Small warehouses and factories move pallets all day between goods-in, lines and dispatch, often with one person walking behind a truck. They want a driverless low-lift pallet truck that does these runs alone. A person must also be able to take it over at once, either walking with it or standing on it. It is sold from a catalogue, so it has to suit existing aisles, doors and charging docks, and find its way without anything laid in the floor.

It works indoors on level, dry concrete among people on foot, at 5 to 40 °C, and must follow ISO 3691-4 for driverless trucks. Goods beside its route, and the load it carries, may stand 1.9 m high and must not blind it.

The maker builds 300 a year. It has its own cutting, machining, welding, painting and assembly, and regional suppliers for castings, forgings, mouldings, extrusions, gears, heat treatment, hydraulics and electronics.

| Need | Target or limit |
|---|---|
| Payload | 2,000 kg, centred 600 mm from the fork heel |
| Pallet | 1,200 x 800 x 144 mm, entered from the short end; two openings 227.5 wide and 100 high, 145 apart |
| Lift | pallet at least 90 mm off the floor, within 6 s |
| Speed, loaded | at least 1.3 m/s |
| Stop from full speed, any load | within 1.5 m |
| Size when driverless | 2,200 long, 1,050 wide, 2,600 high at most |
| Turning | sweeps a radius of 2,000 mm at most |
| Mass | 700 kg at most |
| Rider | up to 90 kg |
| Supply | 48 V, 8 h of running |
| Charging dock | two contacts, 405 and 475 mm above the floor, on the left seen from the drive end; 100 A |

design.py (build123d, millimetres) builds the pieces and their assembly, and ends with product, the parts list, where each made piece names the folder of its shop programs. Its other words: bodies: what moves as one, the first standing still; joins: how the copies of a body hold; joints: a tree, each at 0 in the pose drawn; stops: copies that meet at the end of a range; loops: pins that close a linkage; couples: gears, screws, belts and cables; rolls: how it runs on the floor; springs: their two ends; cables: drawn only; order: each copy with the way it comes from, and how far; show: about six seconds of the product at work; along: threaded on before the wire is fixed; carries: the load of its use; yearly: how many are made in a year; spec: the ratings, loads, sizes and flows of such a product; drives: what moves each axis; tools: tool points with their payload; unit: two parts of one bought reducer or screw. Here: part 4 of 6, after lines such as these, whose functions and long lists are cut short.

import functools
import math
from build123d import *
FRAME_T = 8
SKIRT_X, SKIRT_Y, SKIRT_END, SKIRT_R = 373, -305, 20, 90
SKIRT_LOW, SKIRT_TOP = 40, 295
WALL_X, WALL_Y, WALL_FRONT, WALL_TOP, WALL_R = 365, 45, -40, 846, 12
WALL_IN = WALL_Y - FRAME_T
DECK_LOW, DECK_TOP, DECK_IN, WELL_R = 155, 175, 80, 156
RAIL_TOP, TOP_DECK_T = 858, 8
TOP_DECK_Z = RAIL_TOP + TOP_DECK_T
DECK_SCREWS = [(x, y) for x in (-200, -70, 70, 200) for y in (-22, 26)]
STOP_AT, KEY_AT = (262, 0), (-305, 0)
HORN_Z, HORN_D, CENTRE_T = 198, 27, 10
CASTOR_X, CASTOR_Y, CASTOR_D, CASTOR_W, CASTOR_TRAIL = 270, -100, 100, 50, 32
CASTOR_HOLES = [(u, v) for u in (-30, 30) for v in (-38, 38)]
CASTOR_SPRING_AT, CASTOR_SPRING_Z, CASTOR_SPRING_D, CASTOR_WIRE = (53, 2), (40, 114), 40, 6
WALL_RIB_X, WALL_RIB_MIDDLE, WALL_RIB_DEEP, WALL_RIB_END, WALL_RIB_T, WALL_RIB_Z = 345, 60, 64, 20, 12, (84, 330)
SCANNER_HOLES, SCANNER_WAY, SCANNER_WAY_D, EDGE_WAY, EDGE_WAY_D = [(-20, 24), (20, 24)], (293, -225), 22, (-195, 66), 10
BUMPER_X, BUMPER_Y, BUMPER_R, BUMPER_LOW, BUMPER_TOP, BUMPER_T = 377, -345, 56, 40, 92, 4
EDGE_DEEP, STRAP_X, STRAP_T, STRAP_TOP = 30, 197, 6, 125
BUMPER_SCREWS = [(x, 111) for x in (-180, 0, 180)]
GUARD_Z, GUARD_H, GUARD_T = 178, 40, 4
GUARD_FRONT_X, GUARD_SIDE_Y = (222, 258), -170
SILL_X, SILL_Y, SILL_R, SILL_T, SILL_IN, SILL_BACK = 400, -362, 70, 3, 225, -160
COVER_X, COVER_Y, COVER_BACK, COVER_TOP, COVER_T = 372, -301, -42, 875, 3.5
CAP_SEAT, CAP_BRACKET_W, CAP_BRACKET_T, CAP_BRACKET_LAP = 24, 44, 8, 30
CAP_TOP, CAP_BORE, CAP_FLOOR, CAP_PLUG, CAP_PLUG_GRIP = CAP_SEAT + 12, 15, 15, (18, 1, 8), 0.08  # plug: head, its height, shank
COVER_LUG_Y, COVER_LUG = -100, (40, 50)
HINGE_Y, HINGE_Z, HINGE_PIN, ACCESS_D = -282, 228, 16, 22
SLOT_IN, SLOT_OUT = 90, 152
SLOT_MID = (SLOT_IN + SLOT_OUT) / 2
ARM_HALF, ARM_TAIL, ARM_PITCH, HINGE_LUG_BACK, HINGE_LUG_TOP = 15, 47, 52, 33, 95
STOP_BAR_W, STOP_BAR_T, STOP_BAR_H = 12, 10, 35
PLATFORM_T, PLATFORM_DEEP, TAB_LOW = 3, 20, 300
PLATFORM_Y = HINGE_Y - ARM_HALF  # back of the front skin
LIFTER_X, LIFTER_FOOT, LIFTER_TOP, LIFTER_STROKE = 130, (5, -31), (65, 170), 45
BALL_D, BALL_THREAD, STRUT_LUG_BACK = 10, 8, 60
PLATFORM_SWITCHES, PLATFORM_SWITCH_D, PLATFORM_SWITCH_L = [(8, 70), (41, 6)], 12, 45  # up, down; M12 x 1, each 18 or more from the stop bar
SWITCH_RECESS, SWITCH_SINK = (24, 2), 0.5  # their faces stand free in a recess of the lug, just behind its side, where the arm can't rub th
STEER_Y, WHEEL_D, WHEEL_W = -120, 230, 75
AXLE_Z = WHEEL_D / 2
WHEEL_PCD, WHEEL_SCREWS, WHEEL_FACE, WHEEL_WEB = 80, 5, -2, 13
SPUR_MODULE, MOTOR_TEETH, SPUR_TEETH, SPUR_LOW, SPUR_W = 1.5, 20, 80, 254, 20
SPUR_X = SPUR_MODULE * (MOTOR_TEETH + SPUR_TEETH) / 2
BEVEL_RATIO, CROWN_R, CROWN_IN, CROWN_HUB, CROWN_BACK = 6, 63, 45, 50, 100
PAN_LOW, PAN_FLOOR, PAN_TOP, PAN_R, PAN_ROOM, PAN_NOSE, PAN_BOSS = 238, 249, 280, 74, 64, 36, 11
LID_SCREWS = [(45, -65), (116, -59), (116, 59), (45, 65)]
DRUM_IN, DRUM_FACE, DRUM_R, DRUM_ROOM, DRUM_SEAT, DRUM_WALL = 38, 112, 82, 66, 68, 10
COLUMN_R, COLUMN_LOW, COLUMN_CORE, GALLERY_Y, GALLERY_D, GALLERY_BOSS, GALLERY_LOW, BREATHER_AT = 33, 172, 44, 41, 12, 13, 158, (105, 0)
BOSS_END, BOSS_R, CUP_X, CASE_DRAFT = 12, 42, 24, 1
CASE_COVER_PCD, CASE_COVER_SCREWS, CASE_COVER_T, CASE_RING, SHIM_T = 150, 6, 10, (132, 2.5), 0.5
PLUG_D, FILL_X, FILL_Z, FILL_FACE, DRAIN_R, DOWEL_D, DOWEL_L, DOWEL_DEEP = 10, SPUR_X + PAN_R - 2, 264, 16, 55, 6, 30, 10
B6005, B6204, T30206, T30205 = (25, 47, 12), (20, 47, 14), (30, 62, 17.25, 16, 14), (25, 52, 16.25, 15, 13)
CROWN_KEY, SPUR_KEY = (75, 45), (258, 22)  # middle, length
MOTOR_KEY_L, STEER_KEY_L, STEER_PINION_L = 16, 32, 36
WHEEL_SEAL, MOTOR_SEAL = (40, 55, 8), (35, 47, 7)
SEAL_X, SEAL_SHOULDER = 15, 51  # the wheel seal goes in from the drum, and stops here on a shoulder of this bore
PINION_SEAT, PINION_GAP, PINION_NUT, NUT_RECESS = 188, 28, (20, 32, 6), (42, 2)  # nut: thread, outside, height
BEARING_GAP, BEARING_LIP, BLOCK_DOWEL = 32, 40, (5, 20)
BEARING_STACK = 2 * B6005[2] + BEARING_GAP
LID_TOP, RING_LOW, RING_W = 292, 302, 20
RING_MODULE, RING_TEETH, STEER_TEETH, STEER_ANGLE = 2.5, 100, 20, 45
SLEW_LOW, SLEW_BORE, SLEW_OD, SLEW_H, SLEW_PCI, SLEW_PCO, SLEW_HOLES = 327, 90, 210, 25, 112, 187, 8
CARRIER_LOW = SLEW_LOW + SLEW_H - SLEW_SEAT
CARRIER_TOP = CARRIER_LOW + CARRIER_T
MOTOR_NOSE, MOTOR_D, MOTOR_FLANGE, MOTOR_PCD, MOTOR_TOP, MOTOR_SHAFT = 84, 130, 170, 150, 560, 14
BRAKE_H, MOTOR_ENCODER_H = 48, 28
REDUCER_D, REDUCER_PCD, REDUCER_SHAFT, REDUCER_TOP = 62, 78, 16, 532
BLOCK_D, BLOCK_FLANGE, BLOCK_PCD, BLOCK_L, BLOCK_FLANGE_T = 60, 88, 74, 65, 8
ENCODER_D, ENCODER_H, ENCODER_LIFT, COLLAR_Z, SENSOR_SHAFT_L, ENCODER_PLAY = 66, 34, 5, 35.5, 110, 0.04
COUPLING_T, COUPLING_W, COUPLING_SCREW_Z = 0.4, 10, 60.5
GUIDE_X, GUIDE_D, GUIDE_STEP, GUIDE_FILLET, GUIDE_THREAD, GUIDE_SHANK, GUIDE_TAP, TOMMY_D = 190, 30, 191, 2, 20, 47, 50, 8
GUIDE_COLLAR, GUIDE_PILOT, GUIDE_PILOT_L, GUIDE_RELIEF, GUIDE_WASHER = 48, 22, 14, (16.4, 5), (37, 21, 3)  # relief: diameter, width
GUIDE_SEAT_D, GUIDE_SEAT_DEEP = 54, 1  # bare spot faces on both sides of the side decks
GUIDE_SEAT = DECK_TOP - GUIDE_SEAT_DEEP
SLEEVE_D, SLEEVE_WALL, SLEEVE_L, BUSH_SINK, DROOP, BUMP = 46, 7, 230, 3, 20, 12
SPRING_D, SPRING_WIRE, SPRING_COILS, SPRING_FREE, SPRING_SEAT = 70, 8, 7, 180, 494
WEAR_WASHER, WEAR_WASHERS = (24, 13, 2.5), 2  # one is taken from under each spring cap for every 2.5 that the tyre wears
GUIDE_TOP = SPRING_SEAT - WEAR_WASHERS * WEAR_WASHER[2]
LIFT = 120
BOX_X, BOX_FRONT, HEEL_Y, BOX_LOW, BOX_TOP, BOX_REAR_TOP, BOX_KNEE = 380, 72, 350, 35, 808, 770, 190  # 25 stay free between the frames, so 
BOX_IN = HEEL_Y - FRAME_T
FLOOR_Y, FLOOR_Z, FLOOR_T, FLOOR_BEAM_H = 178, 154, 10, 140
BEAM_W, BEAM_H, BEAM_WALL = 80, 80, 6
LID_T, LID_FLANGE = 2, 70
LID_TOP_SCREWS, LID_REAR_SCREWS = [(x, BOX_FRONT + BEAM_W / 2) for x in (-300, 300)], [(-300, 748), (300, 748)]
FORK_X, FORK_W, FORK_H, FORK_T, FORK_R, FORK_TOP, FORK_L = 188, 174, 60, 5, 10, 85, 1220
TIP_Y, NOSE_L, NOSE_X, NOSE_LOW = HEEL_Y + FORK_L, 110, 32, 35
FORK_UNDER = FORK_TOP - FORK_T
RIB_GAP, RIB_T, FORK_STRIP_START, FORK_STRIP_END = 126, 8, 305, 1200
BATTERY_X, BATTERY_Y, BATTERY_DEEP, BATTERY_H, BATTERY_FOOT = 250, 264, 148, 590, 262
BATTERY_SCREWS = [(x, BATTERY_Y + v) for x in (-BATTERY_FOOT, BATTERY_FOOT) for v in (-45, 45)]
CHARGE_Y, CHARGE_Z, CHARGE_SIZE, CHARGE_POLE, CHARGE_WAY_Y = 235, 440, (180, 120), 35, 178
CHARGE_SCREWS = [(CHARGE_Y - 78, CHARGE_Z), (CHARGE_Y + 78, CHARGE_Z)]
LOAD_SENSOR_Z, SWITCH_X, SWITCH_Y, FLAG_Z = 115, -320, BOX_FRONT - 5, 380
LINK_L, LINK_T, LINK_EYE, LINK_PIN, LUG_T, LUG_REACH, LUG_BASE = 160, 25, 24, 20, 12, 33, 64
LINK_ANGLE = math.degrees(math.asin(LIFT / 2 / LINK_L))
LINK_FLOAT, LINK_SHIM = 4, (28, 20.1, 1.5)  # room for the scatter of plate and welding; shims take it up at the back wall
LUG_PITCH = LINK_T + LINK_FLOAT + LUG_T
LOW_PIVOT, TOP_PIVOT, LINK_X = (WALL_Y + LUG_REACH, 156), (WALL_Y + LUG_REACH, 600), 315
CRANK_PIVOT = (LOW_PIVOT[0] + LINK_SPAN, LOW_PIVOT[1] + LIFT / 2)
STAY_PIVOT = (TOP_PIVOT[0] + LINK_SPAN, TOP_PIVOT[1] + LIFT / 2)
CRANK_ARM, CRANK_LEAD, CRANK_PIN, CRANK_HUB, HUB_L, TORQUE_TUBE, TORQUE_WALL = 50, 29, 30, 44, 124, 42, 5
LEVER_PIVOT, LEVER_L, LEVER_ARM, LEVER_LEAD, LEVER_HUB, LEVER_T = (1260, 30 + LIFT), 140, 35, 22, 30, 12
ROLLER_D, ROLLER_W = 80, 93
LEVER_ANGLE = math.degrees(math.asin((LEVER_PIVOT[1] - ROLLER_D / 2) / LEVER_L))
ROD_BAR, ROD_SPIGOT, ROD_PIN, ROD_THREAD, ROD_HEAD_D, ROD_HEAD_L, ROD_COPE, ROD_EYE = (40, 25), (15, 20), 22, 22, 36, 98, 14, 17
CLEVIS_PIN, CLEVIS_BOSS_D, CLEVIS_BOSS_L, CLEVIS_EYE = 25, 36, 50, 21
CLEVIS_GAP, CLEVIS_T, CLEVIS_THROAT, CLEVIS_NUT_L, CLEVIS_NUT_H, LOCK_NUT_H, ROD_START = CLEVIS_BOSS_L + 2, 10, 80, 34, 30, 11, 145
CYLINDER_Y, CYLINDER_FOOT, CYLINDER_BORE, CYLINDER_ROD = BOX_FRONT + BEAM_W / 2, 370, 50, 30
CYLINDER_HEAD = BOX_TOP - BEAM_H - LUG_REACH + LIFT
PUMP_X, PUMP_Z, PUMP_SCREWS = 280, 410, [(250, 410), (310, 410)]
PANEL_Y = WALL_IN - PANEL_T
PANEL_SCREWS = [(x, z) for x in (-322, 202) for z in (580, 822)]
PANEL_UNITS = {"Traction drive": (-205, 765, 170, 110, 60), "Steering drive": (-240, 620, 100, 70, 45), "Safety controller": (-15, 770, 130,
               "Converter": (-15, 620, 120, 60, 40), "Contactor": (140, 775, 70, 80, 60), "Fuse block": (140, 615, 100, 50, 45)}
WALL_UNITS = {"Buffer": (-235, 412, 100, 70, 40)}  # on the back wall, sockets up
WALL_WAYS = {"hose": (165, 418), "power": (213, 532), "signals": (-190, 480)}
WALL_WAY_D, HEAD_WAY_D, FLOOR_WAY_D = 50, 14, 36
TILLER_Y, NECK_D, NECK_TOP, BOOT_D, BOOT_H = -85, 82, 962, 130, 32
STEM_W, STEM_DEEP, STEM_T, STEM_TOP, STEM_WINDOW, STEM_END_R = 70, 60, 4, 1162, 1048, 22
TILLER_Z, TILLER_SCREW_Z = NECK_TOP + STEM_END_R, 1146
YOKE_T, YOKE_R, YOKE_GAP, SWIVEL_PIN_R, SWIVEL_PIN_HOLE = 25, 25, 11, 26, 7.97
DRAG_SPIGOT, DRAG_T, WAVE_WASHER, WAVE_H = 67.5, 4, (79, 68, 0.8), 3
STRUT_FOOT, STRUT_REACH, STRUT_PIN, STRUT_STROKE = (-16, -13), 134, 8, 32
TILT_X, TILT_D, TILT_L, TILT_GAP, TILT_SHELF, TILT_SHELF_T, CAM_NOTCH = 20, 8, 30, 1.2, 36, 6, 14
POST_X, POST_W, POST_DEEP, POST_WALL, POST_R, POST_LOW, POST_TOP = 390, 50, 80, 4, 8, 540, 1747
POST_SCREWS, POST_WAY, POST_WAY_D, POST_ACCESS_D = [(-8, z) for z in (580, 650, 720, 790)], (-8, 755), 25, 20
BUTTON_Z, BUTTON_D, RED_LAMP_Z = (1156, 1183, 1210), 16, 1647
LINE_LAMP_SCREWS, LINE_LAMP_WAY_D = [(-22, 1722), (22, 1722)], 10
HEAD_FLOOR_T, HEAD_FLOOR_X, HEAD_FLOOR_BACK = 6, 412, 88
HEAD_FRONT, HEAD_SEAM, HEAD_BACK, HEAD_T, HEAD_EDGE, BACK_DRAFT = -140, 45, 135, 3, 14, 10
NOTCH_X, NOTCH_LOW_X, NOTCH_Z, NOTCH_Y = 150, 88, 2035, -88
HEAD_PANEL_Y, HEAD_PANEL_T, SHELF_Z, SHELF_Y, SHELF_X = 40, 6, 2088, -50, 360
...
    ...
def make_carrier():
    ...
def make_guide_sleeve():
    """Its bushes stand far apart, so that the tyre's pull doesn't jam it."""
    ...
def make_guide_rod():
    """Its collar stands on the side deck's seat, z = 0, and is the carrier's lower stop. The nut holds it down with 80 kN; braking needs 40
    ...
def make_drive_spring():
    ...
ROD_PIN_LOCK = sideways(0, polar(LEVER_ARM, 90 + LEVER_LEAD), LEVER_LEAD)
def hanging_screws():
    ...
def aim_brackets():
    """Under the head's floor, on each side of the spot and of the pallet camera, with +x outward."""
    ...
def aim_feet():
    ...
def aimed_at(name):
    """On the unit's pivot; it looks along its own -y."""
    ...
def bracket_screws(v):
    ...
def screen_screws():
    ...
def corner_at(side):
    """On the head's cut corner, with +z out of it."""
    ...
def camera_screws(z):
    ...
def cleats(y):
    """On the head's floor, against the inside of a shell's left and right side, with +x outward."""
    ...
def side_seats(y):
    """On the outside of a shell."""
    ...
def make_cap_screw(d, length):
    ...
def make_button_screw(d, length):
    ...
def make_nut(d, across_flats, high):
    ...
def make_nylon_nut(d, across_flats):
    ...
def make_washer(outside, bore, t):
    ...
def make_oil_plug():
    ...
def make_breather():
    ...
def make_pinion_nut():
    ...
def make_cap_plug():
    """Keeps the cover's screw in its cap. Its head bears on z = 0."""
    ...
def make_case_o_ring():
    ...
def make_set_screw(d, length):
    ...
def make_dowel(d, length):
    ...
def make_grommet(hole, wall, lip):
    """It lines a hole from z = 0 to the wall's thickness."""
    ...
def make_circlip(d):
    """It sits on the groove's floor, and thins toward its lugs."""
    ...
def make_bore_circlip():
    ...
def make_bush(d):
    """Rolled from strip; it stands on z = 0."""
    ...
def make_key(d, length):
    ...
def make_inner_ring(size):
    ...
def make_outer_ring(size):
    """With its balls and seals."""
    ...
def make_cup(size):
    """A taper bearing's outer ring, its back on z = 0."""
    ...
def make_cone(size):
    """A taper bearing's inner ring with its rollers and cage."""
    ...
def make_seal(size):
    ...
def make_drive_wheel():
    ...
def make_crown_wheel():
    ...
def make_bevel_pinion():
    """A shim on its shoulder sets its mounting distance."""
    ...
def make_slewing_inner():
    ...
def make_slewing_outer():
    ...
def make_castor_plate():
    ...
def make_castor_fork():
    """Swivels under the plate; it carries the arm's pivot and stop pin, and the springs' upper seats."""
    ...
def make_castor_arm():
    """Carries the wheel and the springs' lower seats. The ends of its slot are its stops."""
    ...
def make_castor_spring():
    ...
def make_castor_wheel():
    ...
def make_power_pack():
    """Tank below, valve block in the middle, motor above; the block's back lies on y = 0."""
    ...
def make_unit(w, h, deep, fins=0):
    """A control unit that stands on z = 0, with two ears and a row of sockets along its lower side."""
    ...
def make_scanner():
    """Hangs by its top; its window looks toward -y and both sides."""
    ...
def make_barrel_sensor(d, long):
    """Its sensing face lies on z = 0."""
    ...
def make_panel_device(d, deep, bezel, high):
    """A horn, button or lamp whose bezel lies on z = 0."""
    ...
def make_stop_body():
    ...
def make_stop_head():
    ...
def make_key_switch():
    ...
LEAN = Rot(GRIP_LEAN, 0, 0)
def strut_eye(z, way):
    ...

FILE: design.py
def ball_socket(z, way):
    """Open toward +x."""
    layer(outline((-8, z - way * 8, 8), (8, z - way * 8, 8), (8, z + way * 17), (-8, z + way * 17)), "X", -7, 4)
    with Locations((0, 0, z)):
        Sphere(BALL_D / 2 + 0.05, mode=CUT)


def gas_rod(end, piston):
    """An 8 mm rod from its end fitting at z = 0 to its piston."""
    with BuildPart() as rod:
        turn((0, 11), (4, 11), (4, piston), (7.45, piston), (7.45, piston + 8), (0, piston + 8))
        end(0, 1)
    return rod.part


def gas_tube(end, long, piston, stroke):
    """An 18 mm tube about its own end fitting; as drawn, the spring is 1 short of its full length."""
    gland = piston - 1 - long
    with BuildPart() as tube:
        turn((4.05, gland - 11), (9, gland - 11, 1), (9, -11, 1), (0, -11), (0, gland + stroke + 8), (7.5, gland + stroke + 8), (7.5, gland), (4.05, gland))
        end(0, -1)
    return tube.part


def make_strut_rod():
    return gas_rod(strut_eye, 68)


def make_strut_tube():
    return gas_tube(strut_eye, STRUT_L, 68, STRUT_STROKE)


def make_lifter_rod():
    return gas_rod(ball_socket, 80)


def make_lifter_tube():
    return gas_tube(ball_socket, LIFTER_L, 80, LIFTER_STROKE)


def make_ball_stud(reach):
    """Its collar bears on z = 0."""
    with BuildPart() as stud:
        turn((0, -FRAME_T), (BALL_THREAD / 2, -FRAME_T, 0.6), (BALL_THREAD / 2, 0), (2.8, 0), (2.8, reach), (0, reach))
        layer(hexagon(13), "Z", 0, reach - 9.5)
        with Locations((0, 0, reach)):
            Sphere(BALL_D / 2)
    return stud.part


# ======== Where every copy stands; of a pair, the left one comes first
HERE, RAISED, STEER, TILLER = Location(), Pos(0, 0, LIFT), Pos(0, STEER_Y, 0), Pos(0, TILLER_Y, 0)
AXLE = facing((0, STEER_Y, AXLE_Z), RIGHT)
PORTS = [facing((FILL_X, STEER_Y, FILL_Z), RIGHT), AXLE * Pos(0, -DRAIN_R, DRUM_FACE + CASE_COVER_T)]  # filler, drain
SPUR_AXIS = STEER * Pos(SPUR_X, 0) * Rot(0, 0, 180 / SPUR_TEETH)
REDUCER, SENSE = [STEER * Pos(*at, CARRIER_TOP) for at in (STEER_AT, SENSE_AT)]
IN_MESH = Rot(0, 0, 180 / STEER_TEETH)
BLOCKS = [SENSE * Rot(0, 0, 45), facing((0, TILLER_Y, RAIL_TOP), DOWN)]  # steering encoder, tiller
COLLARS = [BLOCKS[0] * Rot(0, 0, 180), BLOCKS[1]]
HINGE = (HINGE_Y, HINGE_Z)
CASTORS = [Pos(side * CASTOR_X, CASTOR_Y) for side in SIDES]
GUIDES = [Pos(side * GUIDE_X, STEER_Y) for side in SIDES]
RODS = [sideways(side * FORK_X, ROD_FOOT, ROD_ANGLE) for side in SIDES]
LEVER_PLATES = [sideways(side * FORK_X + k * (HUB_L - LEVER_T) / 2, LEVER_PIVOT, -LEVER_ANGLE) for side in SIDES for k in SIDES]
STEM, GRIP = TILLER * Pos(0, 0, TILLER_Z), TILLER * Pos(0, 0, STEM_TOP) * LEAN
STRUT = STEM * Pos(0, *STRUT_FOOT) * Rot(STRUT_ANGLE, 0, 0)
LIFTERS = [sideways(side * LIFTER_X, (HINGE_Y + LIFTER_FOOT[0], HINGE_Z + LIFTER_FOOT[1]), LIFTER_ANGLE) for side in SIDES]
PINION_BEARINGS = [SPUR_AXIS * facing((0, 0, z), way) for z, way in zip(PINION_CUPS, (DOWN, UP))]  # back to back
FLIP = {-1: Rot(0, 180, 0), 1: HERE}
HALF_TURN = {-1: Rot(0, 0, 180), 1: HERE}
LINK_PIVOTS = [(side * FORK_X, LOW_PIVOT) for side in SIDES] + [(side * LINK_X, at) for at in (TOP_PIVOT, STAY_PIVOT) for side in SIDES] + [(0, (CYLINDER_Y, z)) for z in (CYLINDER_FOOT, CYLINDER_HEAD)]


def pair(x, at, apart):
    """Two places about x, facing away from each other."""
    return [facing((x + side * apart / 2, *at), (side, 0, 0)) for side in SIDES]

def pinned(name, pivots, way=-1, aims=None):
    """A pin through each pivot with its head toward the truck's middle (or away from it), its circlip, and its keeper screw at an angle in y and z."""
    d, grip, end_float, _, kept = PINS[name]
    ways = [way * (1 if x > 0 else -1) for x, _ in pivots]
    heads = [sideways(x + w * grip / 2, at, aim - 90) * facing((0, 0, 0), (w, 0, 0)) for (x, at), w, aim in zip(pivots, ways, aims or [90] * len(pivots))]
    return {name: heads, name + " circlip": [at * facing((0, 0, -grip - end_float - 0.05), DOWN) for at in heads],
            **({name + " keeper": [at * Pos(*keeper(d, 90), PIN_HEAD) for at in heads]} if kept else {})}


def from_hinge(*spots):
    return [(HINGE_Y + y, HINGE_Z + z) for y, z in spots]


def sunk(d, places):
    """Bushes that are pressed in flush with each place."""
    return [at * Pos(0, 0, -BUSH[d][1]) for at in places]


def lifted(places):
    return [RAISED * at for at in places]


def on_forks(at):
    return [(side * FORK_X, at) for side in SIDES]


SHELL_SEATS = on_face(FACE_SCREWS, HEAD_FRONT, FRONT) + on_face(NOTCH_SCREWS, NOTCH_Y, FRONT) + on_face(BACK_SCREWS, HEAD_BACK, REAR)
SIDE_SEATS = [at for y in SIDE_SCREW_Y for at in side_seats(y)]
CAMERA_SEATS = on_face(camera_screws(SLIM_Z), HEAD_FRONT + HEAD_T, REAR) + on_face(camera_screws(DEPTH_Z), NOTCH_Y + HEAD_T, REAR)
AT = {
    # front frame
    "Back wall": [HERE], "Skirt": [HERE], "Top rail": [Pos(0, 0, WALL_TOP)], "Top deck": [Pos(0, 0, RAIL_TOP)], "Centre plate": [Pos(0, SKIRT_Y + FRAME_T)],
    "Side deck": [Pos(0, 0, (DECK_LOW + DECK_TOP) / 2) * FLIP[side] for side in SIDES],
    "Hinge lug": [sideways(side * (SLOT_IN - FRAME_T / 2), HINGE) for side in SIDES], "Strut lug": [sideways(side * (SLOT_OUT + FRAME_T / 2), HINGE) for side in SIDES],
    "Wall rib": [Pos(0, WALL_Y, z) for z in WALL_RIB_Z],
    "Stop bar": [Pos(side * SLOT_MID + k * (SLOT_OUT - SLOT_IN - STOP_BAR_W) / 2, HINGE_Y + ARM_HALF + STOP_BAR_T / 2, HINGE_Z + ARM_HALF + STOP_BAR_H / 2) for side in SIDES for k in SIDES],
    "Cover lug": [Pos(side * (SKIRT_X - 1.5 * FRAME_T), COVER_LUG_Y, SKIRT_TOP) for side in SIDES],
    "Link lug": [sideways(x + k * LUG_PITCH / 2, at) for x, at in LINK_PIVOTS[:4] for k in SIDES] + [sideways(k * LUG_PITCH / 2, LINK_PIVOTS[7][1], -90) for k in SIDES],
    "Cylinder lug": [sideways(k * LUG_PITCH / 2, LINK_PIVOTS[6][1]) for k in SIDES],
    "Deck screw": on_face(DECK_SCREWS, TOP_DECK_Z, UP),
    "Castor plate": CASTORS, "Castor fork": CASTORS, "Castor arm": CASTORS, "Castor wheel": [at * facing((0, CASTOR_TRAIL, CASTOR_D / 2), RIGHT) for at in CASTORS],
    "Castor spring": [at * Pos(side * CASTOR_SPRING_AT[0], CASTOR_SPRING_AT[1], CASTOR_SPRING_Z[0]) for at in CASTORS for side in SIDES],
    "Castor screw": [at * Pos(*hole, DECK_TOP) for at in CASTORS for hole in CASTOR_HOLES],
    "Scanner": [scanner_at(side) for side in SIDES], "Scanner screw": [scanner_at(side) * Pos(*hole, DECK_TOP) for side in SIDES for hole in SCANNER_HOLES],
    "Bumper plate": [Pos(0, 0, BUMPER_TOP)], "Bumper rail": [HERE], "Bumper strap": [Pos(0, SKIRT_Y)], "Safety edge": [HERE], "Bumper screw": on_face(BUMPER_SCREWS, SKIRT_Y - STRAP_T, FRONT),
    "Scanner sill": [Pos(0, 0, BUMPER_TOP + BUMPER_T + SILL_T / 2) * FLIP[side] for side in SIDES],
    "Scanner guard": [Pos(0, 0, GUARD_Z) * FLIP[side] for side in SIDES], "Guard cap": [Pos(0, 0, GUARD_Z + (GUARD_H + GUARD_T) / 2) * FLIP[side] for side in SIDES],
    "Guard screw": on_face([(side * x, GUARD_Z) for side in SIDES for x in GUARD_FRONT_X], SKIRT_Y - GUARD_T, FRONT) + pair(0, (GUARD_SIDE_Y, GUARD_Z), 2 * (SKIRT_X + GUARD_T)),
    "Horn": [facing((0, SKIRT_Y + FRAME_T - CENTRE_T, HORN_Z), FRONT)],
    "Control panel": [Pos(0, WALL_IN)], "Panel screw": on_face(PANEL_SCREWS, PANEL_Y, FRONT),
    **{name: on_face([size[:2]], PANEL_Y, FRONT) for name, size in PANEL_UNITS.items()}, "Unit screw": on_face(ears(PANEL_UNITS), PANEL_Y - 4, FRONT),
    "Buffer": [at * Rot(0, 0, 180) for at in on_face([WALL_UNITS["Buffer"][:2]], WALL_IN, FRONT)], "Buffer screw": on_face(ears(WALL_UNITS), WALL_IN - 4, FRONT),
    "Wall grommet": on_face(WALL_WAYS.values(), WALL_IN, REAR), "Head grommet": [Pos(0, 0, SHELF_Z - HEAD_PANEL_T), *(Pos(*at, POST_TOP) for at in (SCREEN_WAY, *AIMED_WAYS))], "Post grommet": pair(0, POST_WAY, 2 * (WALL_X - FRAME_T)),
    "Deck grommet": [Pos(side * SCANNER_WAY[0], SCANNER_WAY[1], DECK_LOW) for side in SIDES], "Floor grommet": [Pos(side * POST_X, POST_WAY[0], POST_TOP) for side in SIDES], "Edge grommet": on_face([EDGE_WAY], -SKIRT_X, RIGHT),
    "Power pack": [Pos(PUMP_X, WALL_IN, PUMP_Z)], "Pump screw": on_face(PUMP_SCREWS, WALL_Y, REAR),
    "Lift switch": on_face([(SWITCH_X, FLAG_Z), (SWITCH_X, FLAG_Z + LIFT)], SWITCH_Y, REAR),
    "Stop button": [Pos(*STOP_AT, TOP_DECK_Z)], "Stop button head": [Pos(*STOP_AT, TOP_DECK_Z)], "Key switch": [Pos(*KEY_AT, TOP_DECK_Z)], "Panel nut": on_face([STOP_AT, KEY_AT], RAIL_TOP, DOWN),
    # cover and platform
    "Front cover": [HERE], **{name: [cap_at(side, -CAP_SEAT) for side in SIDES] for name in ("Cover bracket", "Cover cap")},
    "Cover screw": [cap_at(side, CAP_FLOOR - CAP_SEAT) for side in SIDES], "Cap plug": [cap_at(side, CAP_TOP - CAP_SEAT) for side in SIDES],
    "Platform skin": [Pos(0, PLATFORM_Y)], "Platform tread": [Pos(0, PLATFORM_Y + PLATFORM_DEEP)], "Platform rim": [Pos(0, PLATFORM_Y + PLATFORM_DEEP / 2) * HALF_TURN[side] for side in SIDES],
    **{name: [sideways(side * (SLOT_MID + k * ARM_PITCH / 2), HINGE) for side in SIDES] for name, k in (("Platform arm", 1), ("Inner platform arm", -1))},
    "Lifter rod": [at * HALF_TURN[side] for at, side in zip(LIFTERS, SIDES)], "Lifter tube": [at * Pos(0, 0, LIFTER_L) * HALF_TURN[side] for at, side in zip(LIFTERS, SIDES)],
    **{name: [facing((side * x, *from_hinge(at)[0]), (-side, 0, 0)) for side in SIDES] for name, x, at in (("Lifter stud", ARM_INSIDE, LIFTER_FOOT), ("Lifter anchor", SLOT_OUT, LIFTER_TOP))},
    "Platform switch": on_face(from_hinge(*PLATFORM_SWITCHES), -SLOT_OUT - SWITCH_SINK, RIGHT), "Platform switch nut": on_face(from_hinge(*PLATFORM_SWITCHES), -SLOT_OUT - FRAME_T, LEFT),
    **pinned("Platform pin", [(side * SLOT_MID, HINGE) for side in SIDES], 1),
    # drive and steering
    "Gear case": [STEER], "Case lid": [STEER * Pos(0, 0, PAN_TOP)], "Lid screw": [STEER * at for at in on_face(LID_SCREWS, LID_TOP, UP)],
    "Case cover": [AXLE], "Case cover screw": [AXLE * at for at in on_face(ring(CASE_COVER_PCD, CASE_COVER_SCREWS), DRUM_FACE + CASE_COVER_T, UP)],
    "Case dowel": [STEER * Pos(*at, PAN_TOP - DOWEL_DEEP) for at in CASE_DOWELS], "Case O ring": [AXLE * Pos(0, 0, RING_X)], "Cup shim": [AXLE * Pos(0, 0, DRUM_FACE)],
    "Plug ring": PORTS, "Oil plug": [at * Pos(0, 0, 1) for at in PORTS], "Breather": [STEER * Pos(*BREATHER_AT, LID_TOP)],
    "Wheel seal": [AXLE * Pos(0, 0, SEAL_X)], "Motor seal": [STEER * facing((0, 0, LID_TOP - 1), DOWN)],
    "Inner cup": [AXLE * Pos(0, 0, CUP_X)], "Inner cone": [AXLE * Pos(0, 0, CUP_X)],
    "Outer cup": [AXLE * facing((0, 0, CROWN_BACK + T30205[2]), DOWN)], "Outer cone": [AXLE * facing((0, 0, CROWN_BACK + T30205[2]), DOWN)],
    "Wheel shaft": [AXLE], "Crown spacer": [AXLE * Pos(0, 0, CUP_X + T30206[2])], "Crown wheel": [AXLE], "Crown key": [AXLE * Pos(0, 0, CROWN_KEY[0])],
    "Shaft washer": [AXLE * Pos(0, 0, CROWN_BACK + T30205[3])], "Shaft screw": [AXLE * Pos(0, 0, CROWN_BACK + T30205[3] + 4)],
    "Drive wheel": [AXLE], "Wheel screw": [AXLE * at for at in on_face(ring(WHEEL_PCD, WHEEL_SCREWS, 90), WHEEL_FACE - WHEEL_WEB, DOWN)],
    "Bevel pinion": [SPUR_AXIS], "Spur wheel": [SPUR_AXIS * Pos(0, 0, SPUR_LOW)], "Spur key": [SPUR_AXIS * Pos(0, 0, SPUR_KEY[0])], "Pinion nut": [SPUR_AXIS * Pos(0, 0, NUT_Z)],
    "Pinion cup": PINION_BEARINGS, "Pinion cone": PINION_BEARINGS, "Bore circlip": [at * Pos(0, 0, -BORE_CIRCLIP[0]) for at in PINION_BEARINGS],
    "Pinion shim": [SPUR_AXIS * Pos(0, 0, PINION_SEAT - SHIM_T)], "Pinion spacer": [SPUR_AXIS * Pos(0, 0, PINION_SEAT + T30205[3])],
    "Bearing spacer": [at * Pos(0, 0, B6005[2]) for at in BLOCKS], "Shaft circlip": [at * Pos(0, 0, BEARING_STACK + 0.05) for at in BLOCKS],
    **{name: [at * Pos(0, 0, z) for at in BLOCKS for z in (0, B6005[2] + BEARING_GAP)] for name in ("Shaft bearing inner", "Shaft bearing outer")},
    "Steering ring": [STEER], "Slewing inner": [STEER * Pos(0, 0, SLEW_LOW)], "Slewing outer": [STEER * Pos(0, 0, SLEW_LOW)],
    "Ring screw": [STEER * at for at in on_face(ring(SLEW_PCI, SLEW_HOLES), SLEW_LOW + SLEW_H - 10, UP)],
    "Carrier": [STEER * Pos(0, 0, CARRIER_LOW)], "Carrier screw": [STEER * at for at in on_face(ring(SLEW_PCO, SLEW_HOLES, 22.5), CARRIER_TOP, UP)],
    "Guide sleeve": [at * Pos(0, 0, GUIDE_STEP + DROOP) for at in GUIDES],
    "Guide bush": sunk(GUIDE_D, [at * facing((0, 0, GUIDE_STEP + DROOP + z), way) for at in GUIDES for z, way in ((BUSH_SINK, DOWN), (SLEEVE_L - BUSH_SINK, UP))]),
    **{name: [at * facing((0, 0, DECK_LOW + GUIDE_SEAT_DEEP - below), DOWN) for at in GUIDES] for name, below in (("Guide washer", 0), ("Guide nut", GUIDE_WASHER[2]))},
    "Guide rod": [at * Pos(0, 0, GUIDE_SEAT) for at in GUIDES], "Drive spring": [at * Pos(0, 0, CARRIER_TOP) for at in GUIDES],
    "Wear washer": [at * Pos(0, 0, GUIDE_TOP + k * WEAR_WASHER[2]) for k in range(WEAR_WASHERS) for at in GUIDES],
    "Spring cap": [at * Pos(0, 0, SPRING_SEAT) for at in GUIDES], "Spring cap screw": [at * Pos(0, 0, SPRING_SEAT + 10) for at in GUIDES],
    "Traction stator": [STEER], "Traction rotor": [STEER], "Traction brake": [STEER * Pos(0, 0, MOTOR_TOP)], "Traction encoder": [STEER * Pos(0, 0, MOTOR_TOP + BRAKE_H)],
    "Motor pinion": [STEER * Pos(0, 0, SPUR_LOW)], "Motor key": [STEER * Pos(0, 0, SPUR_LOW + 11)], "Motor circlip": [STEER * facing((0, 0, SPUR_LOW - 0.05), DOWN)],
    "Motor screw": [STEER * at for at in on_face(ring(MOTOR_PCD, 4, 45), CARRIER_TOP + 12, UP)],
    "Steering motor": [REDUCER], "Steering output": [REDUCER * IN_MESH], "Steering pinion": [REDUCER * IN_MESH * Pos(0, 0, RING_LOW - 1 - CARRIER_TOP)],
    "Steering key": [REDUCER * IN_MESH * Pos(0, 0, RING_LOW - 1 + STEER_PINION_L / 2 - CARRIER_TOP)], "Steering circlip": [REDUCER * facing((0, 0, RING_LOW - 1.05 - CARRIER_TOP), DOWN)],
    "Reducer screw": [REDUCER * at for at in on_face(ring(REDUCER_PCD, 4), 8, UP)],
    "Sensor pinion": [SENSE * IN_MESH], "Bearing block": BLOCKS, "Block dowel": [BLOCKS[0] * Pos(*at, BLOCK_FLANGE_T - BLOCK_DOWEL[1]) for at in ring(BLOCK_PCD, 2, 90)],
    "Steering block screw": [BLOCKS[0] * at for at in on_face(ring(BLOCK_PCD, 4, 45), BLOCK_FLANGE_T, UP)], "Tiller block screw": [BLOCKS[1] * at for at in on_face(ring(BLOCK_PCD, 4, 45), BLOCK_FLANGE_T, UP)],
    "Encoder": [at * Pos(0, 0, BLOCK_L + ENCODER_LIFT) for at in BLOCKS], "Encoder hub": [at * Pos(0, 0, BLOCK_L + ENCODER_LIFT) for at in COLLARS], "Encoder coupling": [at * Pos(0, 0, BLOCK_L) for at in BLOCKS],
    "Collar screw": [at * facing((0, (B6005[0] - ENCODER_PLAY) / 2 + 6, BLOCK_L + ENCODER_LIFT + COLLAR_Z), REAR) for at in COLLARS],
    "Encoder screw": [block * at for block in BLOCKS for at in pair(0, (0, COUPLING_SCREW_Z), BLOCK_D + 2 * COUPLING_T)],
    # fork frame
    "Box shell": [RAISED], "Box floor": [RAISED * Pos(0, 0, FLOOR_Z)], "Floor beam": [RAISED * Pos(0, FLOOR_Y, FLOOR_Z + FLOOR_T)], "Box beam": [RAISED * Pos(0, CYLINDER_Y, BOX_TOP - BEAM_H / 2)], "Battery lid": [RAISED],
    "Switch flag": [RAISED * Pos(FRAME_T - BOX_X, BOX_FRONT, FLAG_Z)], "Link stay": [sideways(x + k * LUG_PITCH / 2, at, 180) for x, at in LINK_PIVOTS[4:6] for k in SIDES],
    "Battery lid screw": lifted(on_face(LID_TOP_SCREWS, BOX_TOP + LID_T, UP) + on_face(LID_REAR_SCREWS, HEEL_Y + LID_T, REAR)),
    "Fork": [Pos(side * FORK_X, 0, LIFT) for side in SIDES], "Fork rib": [Pos(x, 0, LIFT) for x in RIB_X],
    "Fork strip": [RAISED * Pos(side * FORK_X + k * (RIB_GAP + FORK_STRIP_W) / 2, 0, FORK_TOP - FORK_H) for side in SIDES for k in SIDES],
    **{name: [Pos(side * FORK_X, TIP_Y - NOSE_L, LIFT) for side in SIDES] for name in ("Fork tip", "Fork nose")},
    "Tip sensor": lifted(on_face([(side * FORK_X, (NOSE_LOW + FORK_UNDER) / 2) for side in SIDES], TIP_Y, REAR)), "Load sensor": lifted(on_face([(0, LOAD_SENSOR_Z)], HEEL_Y, REAR)),
    "Sensor nut": on_face([(SWITCH_X, FLAG_Z), (SWITCH_X, FLAG_Z + LIFT)], WALL_IN, FRONT)
    + lifted(on_face([(side * FORK_X, (NOSE_LOW + FORK_UNDER) / 2) for side in SIDES], TIP_Y - FORK_T, FRONT) + on_face([(0, LOAD_SENSOR_Z)], BOX_IN, FRONT)),
    "Battery": [RAISED * Pos(0, BATTERY_Y, FLOOR_Z + FLOOR_T)], "Battery screw": lifted(on_face(BATTERY_SCREWS, FLOOR_Z + FLOOR_T + 4, UP)),
    "Charge plate": lifted(on_face([(CHARGE_Y, CHARGE_Z)], -BOX_X, LEFT)), "Charge strip": lifted(on_face([(CHARGE_Y, CHARGE_Z + side * CHARGE_POLE) for side in SIDES], -BOX_X - 22, LEFT)),
    "Charge screw": lifted(on_face(CHARGE_SCREWS, -BOX_X - 12, LEFT)), "Box plug": lifted(at for hole in LINE_HOLES for at in pair(0, hole, 2 * (BOX_X - FRAME_T))),
    # lift linkage
    "Cylinder barrel": [Pos(0, CYLINDER_Y, CYLINDER_FOOT)], "Cylinder rod": [Pos(0, CYLINDER_Y, CYLINDER_FOOT + LIFT)],
    "Upper link": [sideways(side * LINK_X, TOP_PIVOT, LINK_ANGLE) for side in SIDES], "Bell crank": [sideways(side * FORK_X, LOW_PIVOT, LINK_ANGLE) for side in SIDES],
    "Link bush": [facing((x - LINK_T / 2, *at), RIGHT) for x, at in LINK_PIVOTS[:6]], **pinned("Link pin", LINK_PIVOTS, aims=(180, 180, 180, 180, 0, 0, 180, 90)),
    "Link shim": [at for x, pivot in LINK_PIVOTS[:4] for at in pair(x, pivot, LINK_T + LINK_FLOAT - 2 * LINK_SHIM[2])],
    "Crank hub": [facing((side * FORK_X - HUB_L / 2, *CRANK_PIVOT), RIGHT) for side in SIDES], "Torque tube": [Pos(0, *polar(LINK_L / 2, LINK_ANGLE - 5, LOW_PIVOT))],
    "Crank bush": sunk(CRANK_PIN, [at for side in SIDES for at in pair(side * FORK_X, CRANK_PIVOT, HUB_L)]), **pinned("Crank pin", on_forks(CRANK_PIVOT), aims=[CRANK_AIM] * 2),
    "Clevis boss": [facing((side * FORK_X - CLEVIS_BOSS_L / 2, *ROD_FOOT), RIGHT) for side in SIDES],
    "Clevis bush": sunk(CLEVIS_PIN, [at for side in SIDES for at in pair(side * FORK_X, ROD_FOOT, CLEVIS_BOSS_L)]), **pinned("Clevis pin", on_forks(ROD_FOOT), aims=[ROD_ANGLE + CLEVIS_AIM] * 2),
    "Clevis cheek": [at * Pos(k * (CLEVIS_GAP + CLEVIS_T) / 2, 0) for at in RODS for k in SIDES], "Clevis nut": [at * Pos(0, CLEVIS_THROAT) for at in RODS],
    "Lock nut": [at * facing((0, CLEVIS_THROAT + CLEVIS_NUT_L, 0), REAR) for at in RODS], "Rod stud": [at * facing((0, ROD_BAR_END - ROD_BAR_L, 0), FRONT) for at in RODS],
    "Push rod": [at * Pos(0, ROD_BAR_END) for at in RODS], "Rod head": [at * facing((-ROD_HEAD_L / 2, ROD_L, 0), RIGHT) for at in RODS],
    "Rod bush": sunk(ROD_PIN, [at for side in SIDES for at in pair(side * FORK_X, ROD_TIP, ROD_HEAD_L)]), "Rod pin": [facing((side * FORK_X, *ROD_TIP), RIGHT) for side in SIDES],
    "Lever plate": LEVER_PLATES, "Rod pin screw": [at * ROD_PIN_LOCK * Pos(0, 0, (ROD_PIN - PIN_PLAY) / 2 + 6) for at in LEVER_PLATES],
    "Lever hub": [facing((side * FORK_X - HUB_L / 2, *LEVER_PIVOT), RIGHT) for side in SIDES],
    "Lever bush": sunk(LINK_PIN, [at for side in SIDES for at in pair(side * FORK_X, LEVER_PIVOT, HUB_L)]), **pinned("Lever pin", on_forks(LEVER_PIVOT), aims=[LEVER_AIM] * 2),
    "Roller": [facing((side * FORK_X, *ROLLER_AT), RIGHT) for side in SIDES], "Roller spacer": [at for side in SIDES for at in pair(side * FORK_X, ROLLER_AT, ROLLER_W)],
    **{name: [at for side in SIDES for at in pair(side * FORK_X, ROLLER_AT, ROLLER_W - 2 * B6204[2])] for name in ("Roller bearing inner", "Roller bearing outer")},
    **pinned("Roller axle", on_forks(ROLLER_AT), aims=[LEVER_AIM - LEVER_ANGLE] * 2),
    # tiller
    "Tiller spindle": [TILLER * Pos(0, 0, RAIL_TOP)], "Swivel stop pin": [TILLER * Pos(0, -SWIVEL_PIN_R, RAIL_TOP + 1)], "Boot": [TILLER * Pos(0, 0, COVER_TOP + 1)],
    "Wave washer": [TILLER * Pos(0, 0, TOP_DECK_Z)], "Drag ring": [TILLER * Pos(0, 0, TOP_DECK_Z + WAVE_H)],
    "Yoke cheek": [STEM * Pos(side * (YOKE_GAP + YOKE_T) / 2, 0) for side in SIDES], "Yoke bush": sunk(HINGE_PIN, pair(0, (TILLER_Y, TILLER_Z), YOKE_GAP + 2 * YOKE_T)),
    "Yoke pin": [STEM * facing((-30, *STRUT_FOOT), RIGHT)], "Tiller stem": [STEM], "Stem back": [STEM], **pinned("Tiller pin", [(0, (TILLER_Y, TILLER_Z))]),
    **pinned("Strut pin", [(0, (TILLER_Y, TILLER_Z + STRUT_REACH))]), "Strut spacer": pair(0, (TILLER_Y, TILLER_Z + STRUT_REACH), YOKE_GAP - 0.4),
    "Switch shelf": [STEM * Pos(TILT_X, 0, TILT_SHELF)], "Tiller switch": [STEM * facing((TILT_X, 0, YOKE_R + TILT_GAP), DOWN)], "Switch nut": [STEM * Pos(TILT_X, 0, TILT_SHELF + TILT_SHELF_T)],
    "Strut rod": [STRUT], "Strut tube": [STRUT * Pos(0, 0, STRUT_L)],
    "Tiller head": [TILLER * Pos(0, 0, STEM_TOP)], "Belly button": [GRIP], "Horn key": [GRIP], "Throttle wing": [GRIP * HALF_TURN[side] for side in SIDES],
    "Lift key": [GRIP * Pos(side * x, 0, z) * Rot(0, side * 25, 0) for side in SIDES for x, z in ((56, 68), (82, 56))], "Tiller screw": pair(0, (TILLER_Y, TILLER_SCREW_Z), STEM_W),
    # gantry and head
    "Left post": [Pos(-POST_X, 0)], "Right post": [Pos(POST_X, 0)], "Head floor": [HERE], "Head panel": [HERE],
    "Gusset": [Pos(side * WALL_X, -POST_DEEP / 2 + 12, POST_TOP) * HALF_TURN[-side] for side in SIDES],
    "Post screw": [at for spot in POST_SCREWS for at in pair(0, spot, 2 * (WALL_X + POST_WALL))],
    "Post nut": [facing((side * (WALL_X - FRAME_T), *spot), (-side, 0, 0)) for spot in POST_SCREWS for side in SIDES],
    "Post button": on_face([(side * POST_X, z) for side in SIDES for z in BUTTON_Z], -POST_DEEP / 2, FRONT), "Red lamp": on_face([(POST_X, RED_LAMP_Z)], -POST_DEEP / 2, FRONT),
    "Line lamp": pair(0, (0, LINE_LAMP_SCREWS[0][1]), 2 * POST_X + POST_W), "Line lamp screw": [at for spot in LINE_LAMP_SCREWS for at in pair(0, spot, 2 * POST_X + POST_W + 8)],
    "Hanging camera": [Pos(*HANGING_AT, POST_TOP)], **{name: [aimed_at(name)] for name in AIMED}, "Spot lens": [aimed_at("Blue spot") * facing((0, 0, 0), FRONT)],
    "Aim bracket": aim_brackets(), "Aim bracket screw": on_face(aim_feet(), POST_TOP - AIM_T, DOWN),
    **{name: [at * facing((AIM_T + out, 0, up - AIM_DROP), RIGHT) for at in aim_brackets() for up in (0, AIM_R)] for name, out in (("Aim washer", 0), ("Aim screw", AIM_WASHER[2]))},

    "Hanger screw": on_face(hanging_screws(), HEAD_FLOOR_Z, UP), "Bracket screw": on_face(bracket_screws(BRACKET_SCREW_Y), POST_TOP - BRACKET_T, DOWN),
    "Screen bracket": [HERE], "Screen": [Pos(SCREEN_X, SCREEN_Y, SCREEN_Z)], "Display": [Pos(SCREEN_X, SCREEN_Y, SCREEN_Z)], "Screen screw": on_face(screen_screws(), SCREEN_Y + BRACKET_T, REAR),
    **{name: on_face([size[:2]], HEAD_PANEL_Y - HEAD_PANEL_T, FRONT) for name, size in HEAD_UNITS.items()}, "Head unit screw": on_face(ears(HEAD_UNITS), HEAD_PANEL_Y - HEAD_PANEL_T - 4, FRONT),
    **{name: on_face([(BOARD_AT[0] + u, BOARD_AT[1] + v) for u, v in spots], HEAD_PANEL_Y - HEAD_PANEL_T - out, FRONT)
       for name, spots, out in (("Board standoff", BOARD_HOLES, 0), ("Lamp board", [(0, 0)], BOARD_STANDOFF), ("Board screw", BOARD_HOLES, BOARD_STANDOFF + BOARD_T))},
    "Head front": [HERE], "Head rear": [HERE], "Shell collar": SHELL_SEATS + SIDE_SEATS, "Shell screw": [at * Pos(0, 0, COLLAR_T) for at in SHELL_SEATS],
    "Shell cleat": [at for y in SIDE_SCREW_Y for at in cleats(y)], "Side screw": [at * Pos(0, 0, COLLAR_T) for at in SIDE_SEATS],
    "Rear pillar": on_face(BACK_SCREWS, HEAD_PANEL_Y, REAR), "Front pillar": on_face(NOTCH_SCREWS, HEAD_PANEL_Y - HEAD_PANEL_T, FRONT),
    "Pillar screw": on_face(BACK_SCREWS, HEAD_PANEL_Y - HEAD_PANEL_T, FRONT) + on_face(NOTCH_SCREWS, HEAD_PANEL_Y, REAR),
    "Strip lens": [Pos(0, HEAD_FRONT + 0.5) * HALF_TURN[side] for side in SIDES], "Corner lens": [corner_at(side) for side in SIDES], "Number plate": [Pos(0, HEAD_FRONT, PLATE_Z)],
    "White LED strip": [facing((side * STRIP_LED[0], HEAD_FRONT + HEAD_T, STRIP_LED[1]), REAR) * Rot(0, 0, side * STRIP_LEAN) for side in SIDES],
    "Green LED strip": [corner_at(side) * facing((0, HEAD_FRONT + 1, -CORNER_DEEP / 2), REAR) * Rot(0, 0, 90) for side in SIDES],
    "Slim camera": on_face([(0, SLIM_Z)], HEAD_FRONT, FRONT), "Depth camera": on_face([(0, DEPTH_Z)], NOTCH_Y, FRONT),
    "Large washer": CAMERA_SEATS, "Camera screw": [at * Pos(0, 0, 1) for at in CAMERA_SEATS],
    "Lidar column": [Pos(0, 0, SHELF_Z)], "Column screw": on_face(ring(COLUMN_PCD, 3, 90), LIDAR_BASE_Z - COLUMN_SINK, UP),
    "Lidar base": [Pos(0, 0, LIDAR_BASE_Z)], "Base screw": on_face(BASE_SCREWS, LIDAR_BASE_Z + LIDAR_BASE[2] - 10, UP),
    **{name: [Pos(0, 0, LIDAR_BASE_Z + LIDAR_BASE[2])] for name in ("Lidar foot", "Lidar dome")}, "Lidar screw": on_face(LIDAR_SCREWS, LIDAR_BASE_Z + LIDAR_BASE[2] + 4, UP),
    "Base knob": on_face([(0, LIDAR_BASE_Z + LIDAR_BASE[2] / 2)], -LIDAR_BASE[0] / 2, LEFT), "Aerial": [Pos(AERIAL_X, 0, SHELF_Z)],
}

# Screws go in with thread locker, which also seals those that end in the gear case's oil; next to plastic they have a nylon patch instead.
SCREWS = {  # standard, thread, length
    "Deck screw": ("ISO7380", 8, 20), "Castor screw": ("ISO4762", 10, 30), "Scanner screw": ("ISO4762", 5, 30), "Bumper screw": ("ISO7380", 8, 16), "Guard screw": ("ISO7380", 8, 12),
    "Panel screw": ("ISO4762", 6, 14), "Unit screw": ("ISO4762", 5, 10), "Pump screw": ("ISO4762", 10, 25), "Lid screw": ("ISO4762", 8, 25), "Case cover screw": ("ISO4762", 6, 20),
    "Shaft screw": ("ISO4762", 10, 20), "Wheel screw": ("ISO4762", 12, 25), "Ring screw": ("ISO4762", 8, 60), "Carrier screw": ("ISO4762", 8, 25), "Spring cap screw": ("ISO4762", 12, 50),
    "Motor screw": ("ISO4762", 8, 20), "Reducer screw": ("ISO4762", 6, 20), "Steering block screw": ("ISO4762", 6, 20), "Tiller block screw": ("ISO4762", 6, 16), "Encoder screw": ("ISO4762", 3, 6),
    "Battery lid screw": ("ISO7380", 6, 10), "Battery screw": ("ISO4762", 8, 14), "Charge screw": ("ISO4762", 6, 20), "Tiller screw": ("ISO7380", 6, 16), "Post screw": ("ISO4762", 12, 30),
    "Line lamp screw": ("ISO4762", 4, 8), "Hanger screw": ("ISO4762", 5, 14), "Bracket screw": ("ISO4762", 5, 10), "Screen screw": ("ISO4762", 4, 10), "Head unit screw": ("ISO4762", 5, 10),
    "Board screw": ("ISO4762", 3, 6), "Shell screw": ("ISO7380", 6, 12), "Camera screw": ("ISO4762", 4, 10), "Column screw": ("ISO4762", 6, 50), "Base screw": ("ISO4762", 6, 30), "Lidar screw": ("ISO4762", 5, 12),
    "Buffer screw": ("ISO4762", 5, 10), "Cover screw": ("ISO4762", 8, 25), "Aim bracket screw": ("ISO4762", 5, 10), "Aim screw": ("ISO7380", 5, 12), "Side screw": ("ISO7380", 6, 12),
    "Pillar screw": ("ISO4762", 6, 16), "Collar screw": ("ISO4026", 4, 6), "Rod pin screw": ("ISO4026", 5, 6),
    **{name + " keeper": ("ISO4762", 6, KEEPER_L) for name, (*_, kept) in PINS.items() if kept},
}


def copies(name, piece):
    return [at * piece for at in AT[name]]


def screws(name):
    standard, d, length = SCREWS[name]
    return copies(name, {"ISO4762": make_cap_screw, "ISO7380": make_button_screw, "ISO4026": make_set_screw}[standard](d, length))


if __name__ == "__main__":
    assembly = Compound(children=[
        *copies("Back wall", make_back_wall()),  # Back wall
        *copies("Wall rib", make_wall_rib()),  # Wall rib
        *copies("Skirt", make_skirt()),  # Skirt
        *copies("Top rail", make_top_rail()),  # Top rail
        *copies("Top deck", make_top_deck()),  # Top deck
        *copies("Centre plate", make_centre_plate()),  # Centre plate
        *copies("Side deck", make_side_deck()),  # Side deck
        *copies("Hinge lug", make_hinge_lug()),  # Hinge lug
        *copies("Strut lug", make_strut_lug()),  # Strut lug
        *copies("Stop bar", make_stop_bar()),  # Stop bar
        *copies("Cover lug", make_cover_lug()),  # Cover lug
        *copies("Link lug", make_link_lug()),  # Link lug
        *copies("Cylinder lug", make_cylinder_lug()),  # Cylinder lug
        *screws("Deck screw"),  # Deck screw
        *copies("Castor plate", make_castor_plate()),  # Castor plate
        *copies("Castor fork", make_castor_fork()),  # Castor fork
        *copies("Castor arm", make_castor_arm()),  # Castor arm
        *copies("Castor spring", make_castor_spring()),  # Castor spring
        *copies("Castor wheel", make_castor_wheel()),  # Castor wheel
        *screws("Castor screw"),  # Castor screw
        *copies("Scanner", make_scanner()),  # Scanner
        *screws("Scanner screw"),  # Scanner screw
        *copies("Bumper plate", make_bumper_plate()),  # Bumper plate
        *copies("Bumper rail", make_bumper_rail()),  # Bumper rail
        *copies("Bumper strap", make_bumper_strap()),  # Bumper strap
        *copies("Scanner sill", make_scanner_sill()),  # Scanner sill
        *copies("Safety edge", make_safety_edge()),  # Safety edge
        *screws("Bumper screw"),  # Bumper screw
        *copies("Scanner guard", make_scanner_guard()),  # Scanner guard
        *copies("Guard cap", make_guard_cap()),  # Guard cap
        *screws("Guard screw"),  # Guard screw
        *copies("Horn", make_panel_device(HORN_D, 26, 30, 2)),  # Horn
        *copies("Control panel", make_control_panel()),  # Control panel
        *screws("Panel screw"),  # Panel screw
        *copies("Traction drive", make_unit(*PANEL_UNITS["Traction drive"][2:], fins=12)),  # Traction drive
        *copies("Steering drive", make_unit(*PANEL_UNITS["Steering drive"][2:], fins=6)),  # Steering drive
        *copies("Safety controller", make_unit(*PANEL_UNITS["Safety controller"][2:])),  # Safety controller
        *copies("Converter", make_unit(*PANEL_UNITS["Converter"][2:], fins=8)),  # Converter
        *copies("Contactor", make_unit(*PANEL_UNITS["Contactor"][2:])),  # Contactor
        *copies("Fuse block", make_unit(*PANEL_UNITS["Fuse block"][2:])),  # Fuse block
        *screws("Unit screw"),  # Unit screw
        *copies("Buffer", make_unit(*WALL_UNITS["Buffer"][2:])),  # Buffer
        *screws("Buffer screw"),  # Buffer screw
        *copies("Wall grommet", make_grommet(WALL_WAY_D, FRAME_T, 4)),  # Wall grommet
        *copies("Head grommet", make_grommet(HEAD_WAY_D, HEAD_FLOOR_T, 1.5)),  # Head grommet
        *copies("Post grommet", make_grommet(POST_WAY_D, FRAME_T + POST_WALL, 1.5)),  # Post grommet
        *copies("Deck grommet", make_grommet(SCANNER_WAY_D, DECK_TOP - DECK_LOW, 1.5)),  # Deck grommet
        *copies("Floor grommet", make_grommet(FLOOR_WAY_D, HEAD_FLOOR_T, 1.5)),  # Floor grommet
        *copies("Edge grommet", make_grommet(EDGE_WAY_D, FRAME_T, 1.5)),  # Edge grommet
        *copies("Power pack", make_power_pack()),  # Power pack
        *screws("Pump screw"),  # Pump screw
        *copies("Lift switch", make_barrel_sensor(SENSOR_D, SENSOR_L)),  # Lift switch
        *copies("Stop button", make_stop_body()),  # Stop button
        *copies("Stop button head", make_stop_head()),  # Stop button head
        *copies("Key switch", make_key_switch()),  # Key switch
        *copies("Panel nut", make_nut(22, 27, 6)),  # Panel nut
        *copies("Front cover", make_front_cover()),  # Front cover
        *copies("Cover bracket", make_cover_bracket()),  # Cover bracket
        *copies("Cover cap", make_cover_cap()),  # Cover cap
        *screws("Cover screw"),  # Cover screw
        *copies("Cap plug", make_cap_plug()),  # Cap plug
        *copies("Platform skin", make_platform_skin()),  # Platform skin
        *copies("Platform tread", make_platform_tread()),  # Platform tread
        *copies("Platform rim", make_platform_rim()),  # Platform rim
        *copies("Platform arm", make_platform_arm()),  # Platform arm
        *copies("Inner platform arm", make_inner_platform_arm()),  # Inner platform arm
        *copies("Lifter rod", make_lifter_rod()),  # Lifter rod
        *copies("Lifter tube", make_lifter_tube()),  # Lifter tube
        *copies("Lifter stud", make_ball_stud(ARM_INSIDE - LIFTER_X)),  # Lifter stud
        *copies("Lifter anchor", make_ball_stud(SLOT_OUT - LIFTER_X)),  # Lifter anchor
        *copies("Platform switch", make_barrel_sensor(PLATFORM_SWITCH_D, PLATFORM_SWITCH_L)),  # Platform switch
        *copies("Platform switch nut", make_nut(PLATFORM_SWITCH_D, 17, SENSOR_NUT_H)),  # Platform switch nut
        *copies("Platform pin", make_platform_pin()),  # Platform pin
        *copies("Platform pin circlip", make_circlip(PINS["Platform pin"][0])),  # Platform pin circlip
        *copies("Gear case", make_gear_case()),  # Gear case
        *copies("Case lid", make_case_lid()),  # Case lid
        *screws("Lid screw"),  # Lid screw
        *copies("Case cover", make_case_cover()),  # Case cover
        *screws("Case cover screw"),  # Case cover screw
        *copies("Case dowel", make_dowel(DOWEL_D, DOWEL_L)),  # Case dowel
        *copies("Case O ring", make_case_o_ring()),  # Case O ring
        *copies("Cup shim", make_cup_shim()),  # Cup shim
        *copies("Plug ring", make_washer(14, 10.2, 1)),  # Plug ring
        *copies("Oil plug", make_oil_plug()),  # Oil plug
        *copies("Breather", make_breather()),  # Breather
        *copies("Wheel seal", make_seal(WHEEL_SEAL)),  # Wheel seal
        *copies("Motor seal", make_seal(MOTOR_SEAL)),  # Motor seal
        *copies("Inner cup", make_cup(T30206)),  # Inner cup
        *copies("Inner cone", make_cone(T30206)),  # Inner cone
        *copies("Outer cup", make_cup(T30205)),  # Outer cup
        *copies("Outer cone", make_cone(T30205)),  # Outer cone
        *copies("Wheel shaft", make_wheel_shaft()),  # Wheel shaft
        *copies("Crown spacer", make_crown_spacer()),  # Crown spacer
        *copies("Crown wheel", make_crown_wheel()),  # Crown wheel
        *copies("Crown key", make_key(T30206[0], CROWN_KEY[1])),  # Crown key
        *copies("Shaft washer", make_shaft_washer()),  # Shaft washer
        *screws("Shaft screw"),  # Shaft screw
        *copies("Drive wheel", make_drive_wheel()),  # Drive wheel
        *screws("Wheel screw"),  # Wheel screw
        *copies("Bevel pinion", make_bevel_pinion()),  # Bevel pinion
        *copies("Spur wheel", make_spur_wheel()),  # Spur wheel
        *copies("Spur key", make_key(T30205[0], SPUR_KEY[1])),  # Spur key
        *copies("Pinion nut", make_pinion_nut()),  # Pinion nut
        *copies("Pinion cup", make_cup(T30205)),  # Pinion cup
        *copies("Pinion cone", make_cone(T30205)),  # Pinion cone
        *copies("Pinion shim", make_washer(35, T30205[0] + 0.1, SHIM_T)),  # Pinion shim
        *copies("Pinion spacer", make_pinion_spacer()),  # Pinion spacer
        *copies("Bore circlip", make_bore_circlip()),  # Bore circlip
        *copies("Bearing spacer", make_bearing_spacer()),  # Bearing spacer
        *copies("Shaft bearing inner", make_inner_ring(B6005)),  # Shaft bearing inner
        *copies("Shaft bearing outer", make_outer_ring(B6005)),  # Shaft bearing outer
        *copies("Shaft circlip", make_circlip(B6005[0])),  # Shaft circlip
        *copies("Steering ring", make_steering_ring()),  # Steering ring
        *copies("Slewing inner", make_slewing_inner()),  # Slewing inner
        *copies("Slewing outer", make_slewing_outer()),  # Slewing outer
        *screws("Ring screw"),  # Ring screw
        *copies("Carrier", make_carrier()),  # Carrier
        *screws("Carrier screw"),  # Carrier screw
        *copies("Guide sleeve", make_guide_sleeve()),  # Guide sleeve
        *copies("Guide bush", make_bush(GUIDE_D)),  # Guide bush
        *copies("Guide rod", make_guide_rod()),  # Guide rod
        *copies("Guide washer", make_washer(*GUIDE_WASHER)),  # Guide washer
        *copies("Guide nut", make_nylon_nut(GUIDE_THREAD, 30)),  # Guide nut
        *copies("Drive spring", make_drive_spring()),  # Drive spring
        *copies("Wear washer", make_washer(*WEAR_WASHER)),  # Wear washer
